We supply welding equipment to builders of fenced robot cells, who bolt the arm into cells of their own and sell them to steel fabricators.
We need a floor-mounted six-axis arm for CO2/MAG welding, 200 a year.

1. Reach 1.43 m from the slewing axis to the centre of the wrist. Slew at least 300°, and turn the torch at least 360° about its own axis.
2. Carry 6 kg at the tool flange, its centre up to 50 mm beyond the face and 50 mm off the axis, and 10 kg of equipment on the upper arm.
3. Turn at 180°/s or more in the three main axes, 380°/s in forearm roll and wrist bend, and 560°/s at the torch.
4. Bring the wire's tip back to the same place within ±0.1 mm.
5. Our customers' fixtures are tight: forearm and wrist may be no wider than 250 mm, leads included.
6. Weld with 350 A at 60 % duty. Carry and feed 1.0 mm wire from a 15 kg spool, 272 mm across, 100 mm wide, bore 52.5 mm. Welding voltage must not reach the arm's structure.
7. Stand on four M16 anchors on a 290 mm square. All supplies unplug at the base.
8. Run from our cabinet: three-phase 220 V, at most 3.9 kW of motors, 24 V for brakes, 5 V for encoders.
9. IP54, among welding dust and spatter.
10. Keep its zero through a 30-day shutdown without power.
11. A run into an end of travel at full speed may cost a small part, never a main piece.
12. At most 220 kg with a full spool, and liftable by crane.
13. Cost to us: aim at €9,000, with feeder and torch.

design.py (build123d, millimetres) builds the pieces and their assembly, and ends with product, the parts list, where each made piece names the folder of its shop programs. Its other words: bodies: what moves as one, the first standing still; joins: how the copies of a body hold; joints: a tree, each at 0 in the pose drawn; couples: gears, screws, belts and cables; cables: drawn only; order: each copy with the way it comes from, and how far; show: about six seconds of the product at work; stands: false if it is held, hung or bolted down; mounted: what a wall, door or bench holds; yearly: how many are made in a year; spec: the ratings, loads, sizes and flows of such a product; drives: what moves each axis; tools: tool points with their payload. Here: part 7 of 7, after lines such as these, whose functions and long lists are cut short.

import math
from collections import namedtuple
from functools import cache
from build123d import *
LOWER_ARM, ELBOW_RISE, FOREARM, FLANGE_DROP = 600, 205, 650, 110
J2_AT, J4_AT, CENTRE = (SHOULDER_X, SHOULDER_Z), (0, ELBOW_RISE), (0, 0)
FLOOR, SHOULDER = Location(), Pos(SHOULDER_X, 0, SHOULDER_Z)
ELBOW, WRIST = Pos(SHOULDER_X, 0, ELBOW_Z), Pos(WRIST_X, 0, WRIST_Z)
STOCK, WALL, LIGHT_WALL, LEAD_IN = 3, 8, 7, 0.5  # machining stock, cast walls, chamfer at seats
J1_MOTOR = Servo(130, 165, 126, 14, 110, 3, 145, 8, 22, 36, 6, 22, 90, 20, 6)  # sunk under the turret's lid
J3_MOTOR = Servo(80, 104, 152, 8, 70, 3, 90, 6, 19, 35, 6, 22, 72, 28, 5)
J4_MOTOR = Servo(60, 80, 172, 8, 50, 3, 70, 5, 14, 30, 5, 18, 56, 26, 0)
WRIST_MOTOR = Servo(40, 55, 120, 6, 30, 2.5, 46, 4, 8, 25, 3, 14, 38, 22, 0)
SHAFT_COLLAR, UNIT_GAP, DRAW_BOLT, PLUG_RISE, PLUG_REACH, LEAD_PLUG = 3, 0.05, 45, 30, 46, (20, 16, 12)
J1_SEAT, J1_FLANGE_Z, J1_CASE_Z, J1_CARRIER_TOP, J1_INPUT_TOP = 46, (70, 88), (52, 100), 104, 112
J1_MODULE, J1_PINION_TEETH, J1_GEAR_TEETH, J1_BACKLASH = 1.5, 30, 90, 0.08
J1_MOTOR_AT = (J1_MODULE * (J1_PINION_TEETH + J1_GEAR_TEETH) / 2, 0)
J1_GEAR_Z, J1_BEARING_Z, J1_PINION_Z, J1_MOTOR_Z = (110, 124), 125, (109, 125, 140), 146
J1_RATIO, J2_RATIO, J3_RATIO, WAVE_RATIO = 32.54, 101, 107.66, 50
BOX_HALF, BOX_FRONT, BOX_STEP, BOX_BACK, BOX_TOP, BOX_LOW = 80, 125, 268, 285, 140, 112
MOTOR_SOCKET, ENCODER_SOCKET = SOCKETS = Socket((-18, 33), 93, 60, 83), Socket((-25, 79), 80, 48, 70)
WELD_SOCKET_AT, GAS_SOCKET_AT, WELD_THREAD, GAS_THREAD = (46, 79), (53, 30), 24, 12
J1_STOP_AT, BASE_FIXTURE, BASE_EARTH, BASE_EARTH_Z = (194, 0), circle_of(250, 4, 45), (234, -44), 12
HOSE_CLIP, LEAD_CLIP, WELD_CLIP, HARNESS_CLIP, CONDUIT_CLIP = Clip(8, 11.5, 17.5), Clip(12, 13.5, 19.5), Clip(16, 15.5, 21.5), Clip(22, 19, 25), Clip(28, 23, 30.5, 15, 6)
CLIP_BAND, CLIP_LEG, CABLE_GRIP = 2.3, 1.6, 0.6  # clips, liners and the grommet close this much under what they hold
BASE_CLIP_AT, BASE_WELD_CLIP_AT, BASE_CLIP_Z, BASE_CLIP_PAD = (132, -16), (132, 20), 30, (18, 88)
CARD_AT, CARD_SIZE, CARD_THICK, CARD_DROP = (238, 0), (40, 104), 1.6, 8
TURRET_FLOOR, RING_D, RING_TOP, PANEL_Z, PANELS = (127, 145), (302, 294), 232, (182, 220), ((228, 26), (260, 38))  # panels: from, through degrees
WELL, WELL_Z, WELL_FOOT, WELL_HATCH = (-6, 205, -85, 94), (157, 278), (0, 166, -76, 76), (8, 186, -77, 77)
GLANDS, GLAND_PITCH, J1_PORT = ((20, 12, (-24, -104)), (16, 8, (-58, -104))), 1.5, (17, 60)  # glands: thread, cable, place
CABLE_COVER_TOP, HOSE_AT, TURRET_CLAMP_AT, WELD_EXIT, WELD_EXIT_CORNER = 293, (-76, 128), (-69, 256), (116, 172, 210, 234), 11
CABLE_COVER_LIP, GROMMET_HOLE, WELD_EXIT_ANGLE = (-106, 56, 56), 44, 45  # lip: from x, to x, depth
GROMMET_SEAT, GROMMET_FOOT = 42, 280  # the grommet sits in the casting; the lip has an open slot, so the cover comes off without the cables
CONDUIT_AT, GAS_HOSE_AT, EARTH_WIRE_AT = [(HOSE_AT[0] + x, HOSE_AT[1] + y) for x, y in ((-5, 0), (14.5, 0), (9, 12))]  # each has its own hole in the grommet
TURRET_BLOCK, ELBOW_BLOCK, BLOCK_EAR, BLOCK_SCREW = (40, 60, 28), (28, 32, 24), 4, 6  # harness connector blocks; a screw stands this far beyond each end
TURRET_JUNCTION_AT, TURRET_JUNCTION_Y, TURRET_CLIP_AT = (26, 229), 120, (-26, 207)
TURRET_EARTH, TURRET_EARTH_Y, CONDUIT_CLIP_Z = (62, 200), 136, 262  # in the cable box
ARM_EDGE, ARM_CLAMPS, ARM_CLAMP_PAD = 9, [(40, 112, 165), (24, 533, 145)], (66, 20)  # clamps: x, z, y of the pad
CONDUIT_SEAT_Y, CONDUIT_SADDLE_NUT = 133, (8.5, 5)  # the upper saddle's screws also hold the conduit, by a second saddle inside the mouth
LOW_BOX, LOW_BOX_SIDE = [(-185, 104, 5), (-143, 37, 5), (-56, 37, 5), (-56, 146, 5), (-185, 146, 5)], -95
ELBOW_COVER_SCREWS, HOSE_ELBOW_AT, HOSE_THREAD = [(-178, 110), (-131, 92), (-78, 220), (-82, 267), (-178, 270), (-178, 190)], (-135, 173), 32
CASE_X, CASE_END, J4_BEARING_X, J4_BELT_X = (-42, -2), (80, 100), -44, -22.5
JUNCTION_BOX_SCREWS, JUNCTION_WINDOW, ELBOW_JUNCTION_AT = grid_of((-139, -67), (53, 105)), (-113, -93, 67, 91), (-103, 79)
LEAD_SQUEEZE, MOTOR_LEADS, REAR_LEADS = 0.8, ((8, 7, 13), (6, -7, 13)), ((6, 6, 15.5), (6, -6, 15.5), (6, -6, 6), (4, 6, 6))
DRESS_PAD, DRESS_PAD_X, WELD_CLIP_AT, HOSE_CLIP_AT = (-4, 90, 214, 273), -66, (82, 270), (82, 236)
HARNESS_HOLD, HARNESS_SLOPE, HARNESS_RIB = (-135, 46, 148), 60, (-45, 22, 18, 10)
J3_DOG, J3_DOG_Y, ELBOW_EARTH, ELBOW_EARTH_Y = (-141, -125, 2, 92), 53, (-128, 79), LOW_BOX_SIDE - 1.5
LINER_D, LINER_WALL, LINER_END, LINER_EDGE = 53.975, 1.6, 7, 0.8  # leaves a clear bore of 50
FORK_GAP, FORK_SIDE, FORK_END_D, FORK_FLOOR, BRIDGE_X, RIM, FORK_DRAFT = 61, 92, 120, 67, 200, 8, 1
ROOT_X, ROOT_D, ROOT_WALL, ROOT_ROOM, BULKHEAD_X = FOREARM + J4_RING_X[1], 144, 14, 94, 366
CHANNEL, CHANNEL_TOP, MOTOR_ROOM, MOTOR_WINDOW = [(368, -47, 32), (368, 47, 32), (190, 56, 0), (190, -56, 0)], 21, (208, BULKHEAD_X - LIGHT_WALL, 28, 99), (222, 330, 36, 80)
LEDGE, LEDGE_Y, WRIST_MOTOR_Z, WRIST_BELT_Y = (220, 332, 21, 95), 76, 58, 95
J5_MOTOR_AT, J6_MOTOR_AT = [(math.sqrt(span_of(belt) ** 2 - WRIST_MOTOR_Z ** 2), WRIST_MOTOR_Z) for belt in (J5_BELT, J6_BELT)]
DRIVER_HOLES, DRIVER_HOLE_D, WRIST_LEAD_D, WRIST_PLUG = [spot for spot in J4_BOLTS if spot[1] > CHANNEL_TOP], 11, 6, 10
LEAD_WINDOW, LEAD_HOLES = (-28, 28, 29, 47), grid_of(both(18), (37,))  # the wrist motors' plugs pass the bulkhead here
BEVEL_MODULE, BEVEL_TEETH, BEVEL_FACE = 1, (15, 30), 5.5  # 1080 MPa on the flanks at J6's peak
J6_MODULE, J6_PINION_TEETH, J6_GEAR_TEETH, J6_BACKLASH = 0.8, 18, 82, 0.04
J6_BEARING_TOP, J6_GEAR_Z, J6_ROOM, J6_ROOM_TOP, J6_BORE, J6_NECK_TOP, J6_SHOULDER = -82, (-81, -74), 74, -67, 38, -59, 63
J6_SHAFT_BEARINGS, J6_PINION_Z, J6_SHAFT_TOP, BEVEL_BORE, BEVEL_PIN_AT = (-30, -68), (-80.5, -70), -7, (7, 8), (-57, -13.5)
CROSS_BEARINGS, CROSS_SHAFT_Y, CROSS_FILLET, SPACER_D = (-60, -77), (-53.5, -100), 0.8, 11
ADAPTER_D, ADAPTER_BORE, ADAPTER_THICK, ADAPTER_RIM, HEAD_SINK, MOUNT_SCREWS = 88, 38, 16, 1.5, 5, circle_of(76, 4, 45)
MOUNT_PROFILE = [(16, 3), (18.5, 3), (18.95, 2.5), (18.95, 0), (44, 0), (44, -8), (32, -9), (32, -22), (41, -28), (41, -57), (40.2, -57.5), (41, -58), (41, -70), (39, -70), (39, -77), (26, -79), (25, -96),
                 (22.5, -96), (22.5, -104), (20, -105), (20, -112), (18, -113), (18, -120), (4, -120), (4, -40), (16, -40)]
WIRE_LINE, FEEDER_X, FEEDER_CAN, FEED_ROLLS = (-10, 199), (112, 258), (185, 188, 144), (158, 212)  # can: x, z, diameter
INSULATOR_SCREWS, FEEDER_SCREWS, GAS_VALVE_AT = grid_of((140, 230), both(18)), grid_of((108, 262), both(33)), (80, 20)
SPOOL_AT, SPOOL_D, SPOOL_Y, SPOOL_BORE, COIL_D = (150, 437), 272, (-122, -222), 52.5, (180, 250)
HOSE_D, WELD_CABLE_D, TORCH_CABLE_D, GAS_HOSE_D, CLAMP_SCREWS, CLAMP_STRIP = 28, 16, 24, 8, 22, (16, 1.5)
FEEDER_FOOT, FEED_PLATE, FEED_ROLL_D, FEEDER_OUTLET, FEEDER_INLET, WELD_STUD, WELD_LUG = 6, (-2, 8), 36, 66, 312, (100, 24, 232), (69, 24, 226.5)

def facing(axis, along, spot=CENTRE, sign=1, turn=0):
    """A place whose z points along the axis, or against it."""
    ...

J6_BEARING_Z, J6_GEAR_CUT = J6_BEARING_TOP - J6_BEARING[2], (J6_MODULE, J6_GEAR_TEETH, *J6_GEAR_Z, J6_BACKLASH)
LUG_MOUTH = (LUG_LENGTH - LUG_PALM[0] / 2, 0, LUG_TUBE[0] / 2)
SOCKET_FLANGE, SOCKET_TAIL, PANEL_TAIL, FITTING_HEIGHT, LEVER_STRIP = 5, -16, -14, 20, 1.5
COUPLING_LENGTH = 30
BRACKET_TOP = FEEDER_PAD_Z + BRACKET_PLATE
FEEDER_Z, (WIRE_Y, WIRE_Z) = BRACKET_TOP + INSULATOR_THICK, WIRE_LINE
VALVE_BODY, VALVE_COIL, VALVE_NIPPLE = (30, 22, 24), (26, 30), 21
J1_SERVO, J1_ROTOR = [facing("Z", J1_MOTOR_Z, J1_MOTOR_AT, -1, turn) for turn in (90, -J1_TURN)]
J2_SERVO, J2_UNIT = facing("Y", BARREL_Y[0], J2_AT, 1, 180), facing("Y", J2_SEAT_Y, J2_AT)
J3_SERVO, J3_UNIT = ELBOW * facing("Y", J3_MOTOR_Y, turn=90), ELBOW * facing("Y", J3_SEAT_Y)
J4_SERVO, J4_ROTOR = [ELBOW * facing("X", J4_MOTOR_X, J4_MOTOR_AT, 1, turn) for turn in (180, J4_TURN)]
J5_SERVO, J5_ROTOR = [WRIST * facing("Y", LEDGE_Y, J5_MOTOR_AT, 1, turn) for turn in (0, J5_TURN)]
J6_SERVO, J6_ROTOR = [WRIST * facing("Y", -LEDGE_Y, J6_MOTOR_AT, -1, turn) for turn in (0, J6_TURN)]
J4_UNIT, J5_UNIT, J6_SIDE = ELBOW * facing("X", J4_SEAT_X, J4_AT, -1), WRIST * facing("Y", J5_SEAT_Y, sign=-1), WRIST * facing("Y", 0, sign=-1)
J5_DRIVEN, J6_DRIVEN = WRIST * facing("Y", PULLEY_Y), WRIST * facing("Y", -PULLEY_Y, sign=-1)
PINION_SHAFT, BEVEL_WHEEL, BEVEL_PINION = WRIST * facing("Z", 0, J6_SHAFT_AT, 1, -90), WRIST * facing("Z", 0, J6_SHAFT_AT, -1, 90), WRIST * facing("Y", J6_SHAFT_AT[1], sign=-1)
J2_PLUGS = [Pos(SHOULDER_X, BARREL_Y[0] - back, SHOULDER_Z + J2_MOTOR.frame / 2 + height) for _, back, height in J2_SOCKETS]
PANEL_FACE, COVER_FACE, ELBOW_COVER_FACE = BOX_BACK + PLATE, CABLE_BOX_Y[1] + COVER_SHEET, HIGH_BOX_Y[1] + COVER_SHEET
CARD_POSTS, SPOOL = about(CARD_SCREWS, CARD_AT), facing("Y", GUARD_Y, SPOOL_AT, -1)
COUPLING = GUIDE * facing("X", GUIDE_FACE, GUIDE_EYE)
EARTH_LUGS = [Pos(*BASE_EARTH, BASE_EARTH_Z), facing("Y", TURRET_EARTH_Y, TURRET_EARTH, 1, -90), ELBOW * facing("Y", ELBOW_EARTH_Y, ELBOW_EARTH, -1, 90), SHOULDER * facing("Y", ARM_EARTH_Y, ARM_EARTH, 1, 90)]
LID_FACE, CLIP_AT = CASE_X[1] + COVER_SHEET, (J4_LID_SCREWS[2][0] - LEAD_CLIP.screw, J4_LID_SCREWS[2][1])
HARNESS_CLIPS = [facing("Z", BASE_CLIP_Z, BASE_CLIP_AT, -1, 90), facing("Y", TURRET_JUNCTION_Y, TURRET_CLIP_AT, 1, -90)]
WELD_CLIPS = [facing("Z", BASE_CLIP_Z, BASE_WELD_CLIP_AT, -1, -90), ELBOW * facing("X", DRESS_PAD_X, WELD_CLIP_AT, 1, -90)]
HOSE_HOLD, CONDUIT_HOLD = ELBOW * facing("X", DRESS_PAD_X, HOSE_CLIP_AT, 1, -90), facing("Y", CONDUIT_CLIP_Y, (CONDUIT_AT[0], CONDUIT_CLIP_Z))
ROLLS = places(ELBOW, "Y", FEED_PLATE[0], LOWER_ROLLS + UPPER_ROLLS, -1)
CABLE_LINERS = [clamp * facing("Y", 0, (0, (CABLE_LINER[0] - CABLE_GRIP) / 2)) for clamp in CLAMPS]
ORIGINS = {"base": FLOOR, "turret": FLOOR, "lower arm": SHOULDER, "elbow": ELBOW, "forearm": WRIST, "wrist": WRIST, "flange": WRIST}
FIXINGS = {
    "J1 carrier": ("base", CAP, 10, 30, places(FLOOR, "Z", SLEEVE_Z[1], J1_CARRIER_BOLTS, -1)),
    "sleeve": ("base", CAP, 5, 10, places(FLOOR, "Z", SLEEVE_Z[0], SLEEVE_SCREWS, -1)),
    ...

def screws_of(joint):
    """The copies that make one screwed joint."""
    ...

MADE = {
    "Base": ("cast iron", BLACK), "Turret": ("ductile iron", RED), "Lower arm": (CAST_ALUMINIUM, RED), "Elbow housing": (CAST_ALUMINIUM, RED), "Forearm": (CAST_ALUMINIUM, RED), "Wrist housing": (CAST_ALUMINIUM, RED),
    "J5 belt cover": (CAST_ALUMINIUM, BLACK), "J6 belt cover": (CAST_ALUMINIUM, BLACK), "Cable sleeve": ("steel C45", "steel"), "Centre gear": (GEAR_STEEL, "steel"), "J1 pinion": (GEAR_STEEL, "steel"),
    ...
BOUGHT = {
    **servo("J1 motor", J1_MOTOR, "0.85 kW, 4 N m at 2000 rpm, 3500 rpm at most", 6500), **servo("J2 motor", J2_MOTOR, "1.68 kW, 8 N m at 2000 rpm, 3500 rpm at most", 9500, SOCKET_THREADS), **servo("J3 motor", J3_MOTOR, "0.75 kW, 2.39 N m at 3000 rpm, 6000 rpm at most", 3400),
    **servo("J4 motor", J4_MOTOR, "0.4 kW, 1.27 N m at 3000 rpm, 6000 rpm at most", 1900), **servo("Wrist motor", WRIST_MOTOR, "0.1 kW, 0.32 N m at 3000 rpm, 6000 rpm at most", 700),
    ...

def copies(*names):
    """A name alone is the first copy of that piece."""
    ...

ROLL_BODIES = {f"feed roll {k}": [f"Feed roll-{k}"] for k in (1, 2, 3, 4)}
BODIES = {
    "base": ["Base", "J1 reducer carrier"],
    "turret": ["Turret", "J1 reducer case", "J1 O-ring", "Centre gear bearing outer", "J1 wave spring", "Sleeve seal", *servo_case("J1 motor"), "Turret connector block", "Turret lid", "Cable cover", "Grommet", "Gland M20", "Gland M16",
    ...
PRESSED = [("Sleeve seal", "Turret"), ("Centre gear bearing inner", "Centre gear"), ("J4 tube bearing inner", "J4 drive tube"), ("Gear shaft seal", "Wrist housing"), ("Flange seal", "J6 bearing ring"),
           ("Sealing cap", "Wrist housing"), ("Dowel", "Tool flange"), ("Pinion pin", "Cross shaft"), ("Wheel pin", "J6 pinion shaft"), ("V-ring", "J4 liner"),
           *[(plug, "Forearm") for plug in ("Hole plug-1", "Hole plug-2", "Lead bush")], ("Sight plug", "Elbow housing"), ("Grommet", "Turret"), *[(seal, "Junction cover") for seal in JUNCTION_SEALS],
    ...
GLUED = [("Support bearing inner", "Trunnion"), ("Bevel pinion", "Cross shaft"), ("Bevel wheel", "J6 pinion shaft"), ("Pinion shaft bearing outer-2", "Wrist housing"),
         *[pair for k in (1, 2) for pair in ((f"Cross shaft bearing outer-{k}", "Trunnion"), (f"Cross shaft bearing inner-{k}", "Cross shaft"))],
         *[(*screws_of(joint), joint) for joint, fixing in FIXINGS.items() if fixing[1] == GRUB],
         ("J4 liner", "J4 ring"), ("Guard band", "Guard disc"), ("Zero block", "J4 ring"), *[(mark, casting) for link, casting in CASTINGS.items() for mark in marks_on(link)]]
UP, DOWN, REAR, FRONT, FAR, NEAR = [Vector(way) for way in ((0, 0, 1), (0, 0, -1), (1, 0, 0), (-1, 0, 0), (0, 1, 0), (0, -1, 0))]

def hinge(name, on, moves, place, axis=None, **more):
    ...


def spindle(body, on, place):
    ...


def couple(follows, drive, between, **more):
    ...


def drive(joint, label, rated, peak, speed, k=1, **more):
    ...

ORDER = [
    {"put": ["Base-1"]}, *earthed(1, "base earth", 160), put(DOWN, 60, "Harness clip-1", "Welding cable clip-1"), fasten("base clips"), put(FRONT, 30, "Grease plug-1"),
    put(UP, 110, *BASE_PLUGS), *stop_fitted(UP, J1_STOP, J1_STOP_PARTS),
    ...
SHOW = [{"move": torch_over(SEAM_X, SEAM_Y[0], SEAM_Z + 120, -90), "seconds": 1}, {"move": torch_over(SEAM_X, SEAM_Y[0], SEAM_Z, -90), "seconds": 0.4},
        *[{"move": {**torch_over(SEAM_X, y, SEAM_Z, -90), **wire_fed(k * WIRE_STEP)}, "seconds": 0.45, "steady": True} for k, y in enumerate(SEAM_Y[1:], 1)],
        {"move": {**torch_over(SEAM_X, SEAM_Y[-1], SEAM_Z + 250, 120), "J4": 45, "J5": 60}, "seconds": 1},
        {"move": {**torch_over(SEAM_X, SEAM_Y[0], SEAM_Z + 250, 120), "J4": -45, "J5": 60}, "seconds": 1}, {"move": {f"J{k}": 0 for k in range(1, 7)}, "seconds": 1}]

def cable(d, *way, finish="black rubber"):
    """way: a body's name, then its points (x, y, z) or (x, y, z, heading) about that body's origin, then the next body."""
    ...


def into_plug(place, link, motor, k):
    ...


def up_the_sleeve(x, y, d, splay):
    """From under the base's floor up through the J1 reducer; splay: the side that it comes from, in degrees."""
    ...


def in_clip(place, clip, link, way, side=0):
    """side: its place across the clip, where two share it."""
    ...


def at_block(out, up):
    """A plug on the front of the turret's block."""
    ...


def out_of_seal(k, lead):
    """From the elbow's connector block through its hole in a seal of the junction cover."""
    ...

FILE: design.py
def down_the_bore(side):
    """A wrist motor's lead, from the junction cover through the clip and the J4 liner to its hole in the forearm's bush."""
    clip, hole = (LID_FACE + LEAD_CLIP.d / 2 + CLIP_BAND, CLIP_AT[0] + 3 * side), LEAD_HOLES[side > 0]
    return ("elbow", *out_of_seal(2, REAR_LEADS[side > 0]), (-10 - 3 * side, -98 + 4 * side, 104 + 4 * side), (*clip, CLIP_AT[1] - LEAD_CLIP.width, UP), (*clip, CLIP_AT[1] + LEAD_CLIP.width, UP),
            (38 + 4 * side, -42, 212 - 4 * side), (LINER_END + 6, 6 * side, ELBOW_RISE + 17, FRONT), "forearm", (ROOT_X - 10, 6 * side, 17, FRONT), (BULKHEAD_X + 2, *hole, FRONT), (MOTOR_ROOM[1], *hole, FRONT))


def round_j1(side, sleeve, *loop):
    """A harness from its clip under the base, up the sleeve and over a loop in the upright, to its clip and the turret's block."""
    above = in_clip(HARNESS_CLIPS[1], HARNESS_CLIP, "turret", REAR, side)
    return in_clip(HARNESS_CLIPS[0], HARNESS_CLIP, "base", FRONT, side), *up_the_sleeve(*sleeve), "turret", *loop, above, (BLOCK_X - TURRET_BLOCK[0] / 2, *above[1:])


def to_j2_motor(k, start, *way, bow):
    (_, d, spot), plug = GLANDS[k], J2_PLUGS[k].position + Vector(PLUG_REACH, 0, PLUG_RISE)
    return cable(d, "turret", start, *way, (*spot, RING_TOP - WALL, UP), (*spot, RING_TOP + 30, UP), bow, (*plug, FRONT))


def into_lug(k, link):
    return *((EARTH_LUGS[k] * Pos(LUG_MOUTH)).position - ORIGINS[link].position), -Plane(EARTH_LUGS[k]).x_dir


def at_clamp(k):
    return *(CABLE_LINERS[k].position - (SHOULDER if k else FLOOR).position), UP


def through_grommet(spot):
    return (*spot, GROMMET_FOOT, UP), (*spot, CABLE_COVER_TOP + 6, UP)


SOCKET_X, COUPLING_X, LEAD_Y = PANEL_FACE + SOCKET_TAIL, PANEL_FACE + PANEL_TAIL, LOW_BOX_SIDE - 17
(BLOCK_X, BLOCK_Z), (JUNCTION_X, JUNCTION_Z) = TURRET_JUNCTION_AT, ELBOW_JUNCTION_AT
VALVE_Z, WRIST_PLUG_Y, EARTH = BRACKET_TOP + VALVE_BODY[2] - 8, WRIST_MOTOR.length - LEDGE_Y + WRIST_PLUG / 2, "green and yellow plastic"
# The loops over J3 serve its whole range at a radius of three diameters: 410 mm of conduit, 470 of welding cable and 420 of hose
ARM_WAY = ((*CONDUIT_AT, CABLE_COVER_TOP + 6, UP),
           "lower arm", (59, 134, -78), (16, 149, 13), (6, 132, 149), (44, 118, 320), (26, 121, 480, UP), (ARM_CLAMPS[1][0], CONDUIT_SEAT_Y - (HOSE_D - CABLE_GRIP) / 2, ARM_CLAMPS[1][1] + 8, UP),
           "elbow", (-12, 218, 109), (-89, 203, 165), (HOSE_ELBOW_AT[0], ELBOW_COVER_FACE + FITTING_HEIGHT, HOSE_ELBOW_AT[1], NEAR), (HOSE_ELBOW_AT[0], ELBOW_COVER_FACE + 4, HOSE_ELBOW_AT[1], NEAR))
J3_LEAD_BOWS = (-98, -112, 6), (-100, -147, 1)
WELD_HOLE, WELD_WAY = (sum(WELD_EXIT[:2]) / 2, WELL[3] - WALL / 2, sum(WELD_EXIT[2:]) / 2), FAR.rotate(Axis.Z, -WELD_EXIT_ANGLE)
CONDUIT_WAY, WIRE_IN = Plane(COUPLING).z_dir, (COUPLING * Pos(0, 0, PANEL_TAIL)).position
WIRE_OFF = Vector(SPOOL_AT[0], WIRE_IN.Y, SPOOL_AT[1]) + DOWN.rotate(Axis.Y, -45) * (COIL_D[1] / 2)
# Electrics. The cabinet and the welding source stand apart; their cables plug into the base.
#   Drives: six servo amplifiers on a 310 V DC bus from three-phase 220 V, 20 A. Peak motor currents: J1 12 A, J2 23 A, J3 13 A, J4 8 A, J5 and J6 3 A each.
#     They come by the lower socket, size 10 B (J1 and J3 on two contacts a phase, J2 on three), and the power harness of single ETFE wires.
#     The cabinet's breaker fuses the supply, and each amplifier trips when its motor is overloaded.
#   Earth: from the socket to a lug on the base, and by the harness to lugs on turret, lower arm and elbow; each motor's lead earths its frame, and so the forearm.
#   Brakes: 24 V DC, 4 A, from the cabinet's brake relay, in the same harness and each motor's power lead (0.9 A at J1 and J2, 0.3 to 0.5 A at the others).
#   Encoders: 5 V, 1 A, and one RS-485 pair each, by the upper socket, size 6 B, and the encoder harness; the battery card feeds them 3.6 V through a diode while the cabinet is off.
#     The cell is changed with the cabinet on; the card's capacitor also bridges three minutes without either.
#   Feeder motor (24 V, 5 A) and gas valve (24 V, 0.25 A): from the welding source, by the upper socket and the feeder lead.
#   The torch's collision switch (24 V input of the cabinet): by the torch cable, its own lead from the feeder's outlet, and the upper socket.
#   Welding current: 350 A at 60 %, 70 mm2, from the welding socket to the feeder's brass block and through the torch cable; it returns by the work's own lead.
#     Rubber-lined clips in the base and on the elbow keep pull and twist off both terminals.
#     Feeder, wire and torch are live while the arc burns: laminate, the plastic spool and the conduit's coupling keep them off the arm.
#   The stop buttons on cabinet and pendant open two contactors, which cut the drives, drop the brakes and stop the arc. The robot works inside a fence.
# Twist at J1: harnesses, welding cable and hose are of torsion grade, 360 degrees a metre, and each has 0.5 m or more between its clamps for 170 degrees.
# Gas: CO2, 15 to 20 l/min, from the base's coupling by hose to the valve and the feeder's brass block, and through the torch cable to diffuser and nozzle.
CABLES = [
    cable(12, "base", (SOCKET_X, *MOTOR_SOCKET.at, FRONT),  # power harness
          *round_j1(4.6, (1, -10, 12, -6), (-6, -28, 209), (-54, -34, 250), (-83, 7, 263), (-89, 61, 251))),
    cable(9, "base", (SOCKET_X, *ENCODER_SOCKET.at, FRONT), (211, -35, 58),  # encoder harness
          *round_j1(-6.2, (-10, -9, 9, -24), (-20, -19, 255), (-56, -14, 327), (-130, -2, 304), (-88, 42, 213))),
    cable(4, "base", (CARD_AT[0], 38, BOX_TOP - CARD_DROP - 9, DOWN), (240, 18, 90), (SOCKET_X, ENCODER_SOCKET.at[0] + 16, ENCODER_SOCKET.at[1] + 6, REAR)),  # battery lead
    cable(3, "base", (SOCKET_X, BASE_EARTH[1] + 6, MOTOR_SOCKET.at[1] - 8, FRONT), into_lug(0, "base"), finish=EARTH),
    cable(3, "turret", (BLOCK_X + TURRET_BLOCK[0] / 2, TURRET_EARTH_Y + 4, BLOCK_Z + 10, REAR), into_lug(1, "turret"), finish=EARTH),
    cable(3, "elbow", (JUNCTION_X - ELBOW_BLOCK[0] / 2, LEAD_Y - 3, JUNCTION_Z + 2, FRONT), (ELBOW_EARTH[0], LEAD_Y - 5, JUNCTION_Z + 15, UP), into_lug(2, "elbow"), finish=EARTH),
    cable(3, "turret", at_block(24, 26), (-47, 142, 251), *through_grommet(EARTH_WIRE_AT), "lower arm", (82, 146, -68), (60, 122, -22), (8, 110, 18), into_lug(3, "lower arm"), finish=EARTH),
    cable(9, "turret", at_block(7, 23), (-51, 82, 245), (-37, 25, 220), into_plug(J1_SERVO, "turret", J1_MOTOR, 0)),
    cable(6, "turret", at_block(17, 24), (-59, 105, 251), (-55, 29, 245), into_plug(J1_SERVO, "turret", J1_MOTOR, 1)),
    to_j2_motor(0, at_block(8, 11), (-49, 84, 233), (-50, 1, 173), (-33, -70, 166), bow=(-30, -90, 480)),
    to_j2_motor(1, at_block(19, 12), (-53, 97, 243), (-62, 33, 217), (-57, -58, 165), bow=(-42, -160, 470)),
    cable(HOSE_D, "turret", (*CONDUIT_AT, CONDUIT_CLIP_Z - CONDUIT_CLIP.width / 2, UP), *ARM_WAY),  # conduit, and the arm harness inside it
    cable(12, "turret", at_block(20, -1), (-64, 131, 235), (*CONDUIT_AT, CONDUIT_CLIP_Z + 5, UP), *ARM_WAY, (*HARNESS_HOLD, NEAR.rotate(Axis.X, HARNESS_SLOPE)),
          (-130, 0, 104), (JUNCTION_X, LOW_BOX_SIDE, JUNCTION_Z, NEAR)),
    *[cable(lead[0], "elbow", *out_of_seal(0, lead), J3_LEAD_BOWS[k], into_plug(J3_SERVO, "elbow", J3_MOTOR, k)) for k, lead in enumerate(MOTOR_LEADS)],
    *[cable(lead[0], "elbow", *out_of_seal(1, lead), into_plug(J4_SERVO, "elbow", J4_MOTOR, k)) for k, lead in enumerate(MOTOR_LEADS)],
    cable(WRIST_LEAD_D, *down_the_bore(-1), (339, -28, 62, UP), (316, -40, 88, FRONT), (J5_MOTOR_AT[0] + 22, -WRIST_PLUG_Y, 88, FRONT), (J5_MOTOR_AT[0], -WRIST_PLUG_Y, WRIST_MOTOR_Z + LEAD_PLUG[1] / 2, DOWN)),
    cable(WRIST_LEAD_D, *down_the_bore(1), (J6_MOTOR_AT[0] + LEAD_PLUG[0] / 2, WRIST_PLUG_Y, WRIST_MOTOR_Z, FRONT)),
    cable(REAR_LEADS[2][0], "elbow", *out_of_seal(2, REAR_LEADS[2]), (30, -76, 104), (96, -20, 140), (108, 18, 136), (128, 30, 144, (0.8, 0, 0.6))),  # feeder lead
    cable(REAR_LEADS[3][0], "elbow", *out_of_seal(2, REAR_LEADS[3]), (40, -92, 84), (104, -54, 140), (FEEDER_X[0] - 8, WIRE_Y - 8, WIRE_Z - 18, UP)),  # collision switch
    cable(4, "elbow", (GAS_VALVE_AT[0] + VALVE_COIL[0] / 2, GAS_VALVE_AT[1], 146, REAR), (120, 26, 158, (0.9, 0, 0.4))),
    cable(WELD_CABLE_D, "base", (COUPLING_X, *WELD_SOCKET_AT, FRONT), in_clip(WELD_CLIPS[0], WELD_CLIP, "base", FRONT), *up_the_sleeve(-7, 7, WELD_CABLE_D, 10),
          "turret", (-30, 41, 224), (-16, 72, 248), (20, 90, 253), (103, 74, 227), (126, 78, 223), (*WELD_HOLE, WELD_WAY), (158, 124, 221, FAR), (108, 174, 216, FRONT), (-16, 170, 198, FRONT), at_clamp(0),
          "lower arm", (-30, 186, -20, UP), at_clamp(1), (47, 172, 320), at_clamp(2),
          "elbow", (-9, 226, 53), (18, 230, 156), in_clip(WELD_CLIPS[1], WELD_CLIP, "elbow", NEAR), (-45, 51, 270), (-14, 29, 267), (*WELD_LUG, REAR)),
    cable(GAS_HOSE_D, "base", (COUPLING_X, *GAS_SOCKET_AT, FRONT), (201, 25, 24), (BASE_CLIP_AT[0], 3.5, BASE_CLIP_Z - 10, FRONT), *up_the_sleeve(14, -2, GAS_HOSE_D, 10),
          "turret", (-4, -5, 197), (-65, 16, 224), (-61, 104, 230), *through_grommet(GAS_HOSE_AT),
          "lower arm", (77, 136, -72), (46, 144, 10), (54, 128, 150), (70, 110, 320), (68, 108, 450), (66, 116, 566),
          "elbow", (5, 213, 172), (-51, 161, 227), in_clip(HOSE_HOLD, HOSE_CLIP, "elbow", NEAR), (DRESS_PAD_X + 6, 57, 210, DOWN), (-28, 36, 134), (GAS_VALVE_AT[0] - VALVE_NIPPLE, GAS_VALVE_AT[1], VALVE_Z, REAR)),
    cable(GAS_HOSE_D, "elbow", (GAS_VALVE_AT[0], GAS_VALVE_AT[1] - VALVE_NIPPLE, VALVE_Z, NEAR), (90, -62, 158, UP), (FEEDER_X[0] - 12, WIRE_Y - 18, WIRE_Z, FAR)),
    # The torch cable is as long as both ends of J5's range need, and bows up between the fork's arms in between
    cable(TORCH_CABLE_D, "elbow", (FEEDER_OUTLET, *WIRE_LINE, FRONT), (-20, -2, WIRE_Z - 2, FRONT), "forearm", (ROOT_X, 0, -8, FRONT), (BRIDGE_X + 30, 0, -4), (88, 0, 58, FRONT), "wrist", (-3, 0, J6_BEARING_TOP, DOWN),
          "flange", (0, 0, MOUNT_PROFILE[-1][1] - FLANGE_DROP - ADAPTER_THICK, DOWN)),
    cable(1, "turret", (*WIRE_OFF, WIRE_IN - WIRE_OFF), (*WIRE_IN, CONDUIT_WAY), finish="copper"),
    # The wire conduit is 2 m long: the arm's farthest reach needs 1.5 m, and its turns at both ends the rest
    cable(9, "turret", (*(COUPLING * Pos(0, 0, COUPLING_LENGTH)).position, CONDUIT_WAY), (580, -230, 540), (710, -220, 530), (900, -150, 500), (1000, -20, 530), (1010, 130, 670), (920, 180, 830),
          "elbow", (690, 80, 90), (530, 30, 150), (FEEDER_INLET, *WIRE_LINE, FRONT), finish="dark grey plastic")]

product = {
    "name": "Six-axis CO2 welding robot", "yearly": 200, "stands": False, "mounted": ["Base-1"],
    "pieces": {**{name: {"folder": name.lower().replace(" ", "_"), "material": material, "finish": finish} for name, (material, finish) in MADE.items()}, **BOUGHT},
    "bodies": {body: copies(*names) + [screw for joint, fixing in FIXINGS.items() if fixing[0] == body for screw in screws_of(joint)] for body, names in BODIES.items()},
    "joins": [[*copies(*pair), "press"] for pair in PRESSED] + [[*copies(*pair), "glue"] for pair in GLUED] + [[f"Cable liner-{k}", f"Saddle clamp-{k}", "clamp"] for k in (1, 2, 3)],
    # Hard stops stand a few degrees beyond both ends of J1 and J2 and the lower end of J3; the other ends are the controller's.
    # It also keeps the torch and the forearm off the turret, the spool and the floor.
    "joints": [
        hinge("J1", "base", "turret", Pos(0, 0, J1_FLANGE_Z[0]), UP, range=[-170, 170]), hinge("J2", "turret", "lower arm", J2_UNIT, NEAR, range=[-90, 155]), hinge("J3", "lower arm", "elbow", J3_UNIT, FAR, range=[-85, 150]),
        hinge("J4", "elbow", "forearm", J4_UNIT, REAR, range=[-155, 155]), hinge("J5", "forearm", "wrist", WRIST, FAR, range=[-45, 225]), hinge("J6", "wrist", "flange", WRIST * Pos(0, 0, J6_BEARING_Z), UP, range=[-205, 205]),
        spindle("J1 centre gear", "turret", Pos(0, 0, J1_BEARING_Z)), spindle("J1 rotor", "turret", Pos(*J1_MOTOR_AT, J1_MOTOR_Z)), spindle("J2 rotor", "turret", J2_SERVO), spindle("J3 rotor", "elbow", J3_SERVO),
        spindle("J4 tube", "elbow", ELBOW * facing("X", J4_BEARING_X, J4_AT)), spindle("J4 rotor", "elbow", J4_SERVO), spindle("J5 input", "forearm", J5_DRIVEN), spindle("J5 rotor", "forearm", J5_SERVO),
        spindle("J6 pinion shaft", "wrist", PINION_SHAFT * Pos(0, 0, J6_SHAFT_BEARINGS[0])), spindle("cross shaft", "wrist", J6_SIDE * Pos(0, 0, -CROSS_BEARINGS[0])), spindle("J6 rotor", "forearm", J6_SERVO),
        hinge("spool", "turret", "spool", SPOOL, holds_by=copies("Spool hub axle", "Spool hub sleeve")),
        *[spindle(body, "elbow", place) for body, place in zip(ROLL_BODIES, ROLLS)]],  # the feeder's motor turns its rolls through gears inside it
    "couples": [
        couple("J1 centre gear", "J1", ("J1 reducer input", "J1 reducer carrier"), ratio=-J1_RATIO, unit=True), couple("J1 rotor", "J1 centre gear", ("J1 pinion", "Centre gear"), ratio=-J1_GEAR_TEETH / J1_PINION_TEETH),
        couple("J2 rotor", "J2", ("J2 reducer input", "J2 reducer output"), ratio=-J2_RATIO, unit=True), couple("J3 rotor", "J3", ("J3 reducer input", "J3 reducer output"), ratio=-J3_RATIO, unit=True),
        couple("J4 tube", "J4", ("J4 reducer input", "J4 reducer output"), ratio=-WAVE_RATIO, unit=True), couple("J4 rotor", "J4 tube", ("J4 motor pulley", "J4 pulley"), belt="J4 belt-1"),
        couple("J5 input", "J5", ("J5 reducer input", "J5 reducer output"), ratio=-WAVE_RATIO, unit=True), couple("J5 rotor", "J5 input", ("J5 motor pulley", "J5 pulley"), belt="J5 belt-1"),
        couple("J6 pinion shaft", "J6", ("J6 pinion shaft", "J6 gear shaft"), ratio=-J6_GEAR_TEETH / J6_PINION_TEETH),
        couple("cross shaft", "J6 pinion shaft", ("Bevel pinion", "Bevel wheel"), ratio=BEVEL_TEETH[1] / BEVEL_TEETH[0]), couple("J6 rotor", "cross shaft", ("J6 motor pulley", "J6 pulley"), belt="J6 belt-1")],
    "drives": [drive("J1", "J1 motor", 320, 950, 210), drive("J2", "J2 motor", 600, 1500, 200), drive("J3", "J3 motor", 205, 610, 230), drive("J4", "J4 motor", 70, 210, 430),
               drive("J5", "Wrist motor", 15, 34, 430), drive("J6", "Wrist motor", 7.6, 18, 630, 2, **{"with": "J5"})],  # the amplifiers hold the peaks of J2, J3, J5 and J6 to what their gears bear
    "tools": [{"on": "Tool flange-1", "at": (WRIST * Pos(0, 0, -FLANGE_DROP)).position, "payload_kg": 6}],
    "cables": CABLES, "order": ORDER, "show": SHOW,
    "spec": {"grams": 185000, "volts": 220, "watts": 3900, "ip": 54,
             # the payload, the load on the upper arm, and the grease in the gear chambers
             "loads": [{"on": "Tool flange-1", "newtons": 60, "way": DOWN}, {"on": "Feeder bracket-1", "newtons": 100, "way": DOWN}, {"in": "Turret-1", "bar": 0.3}]}}
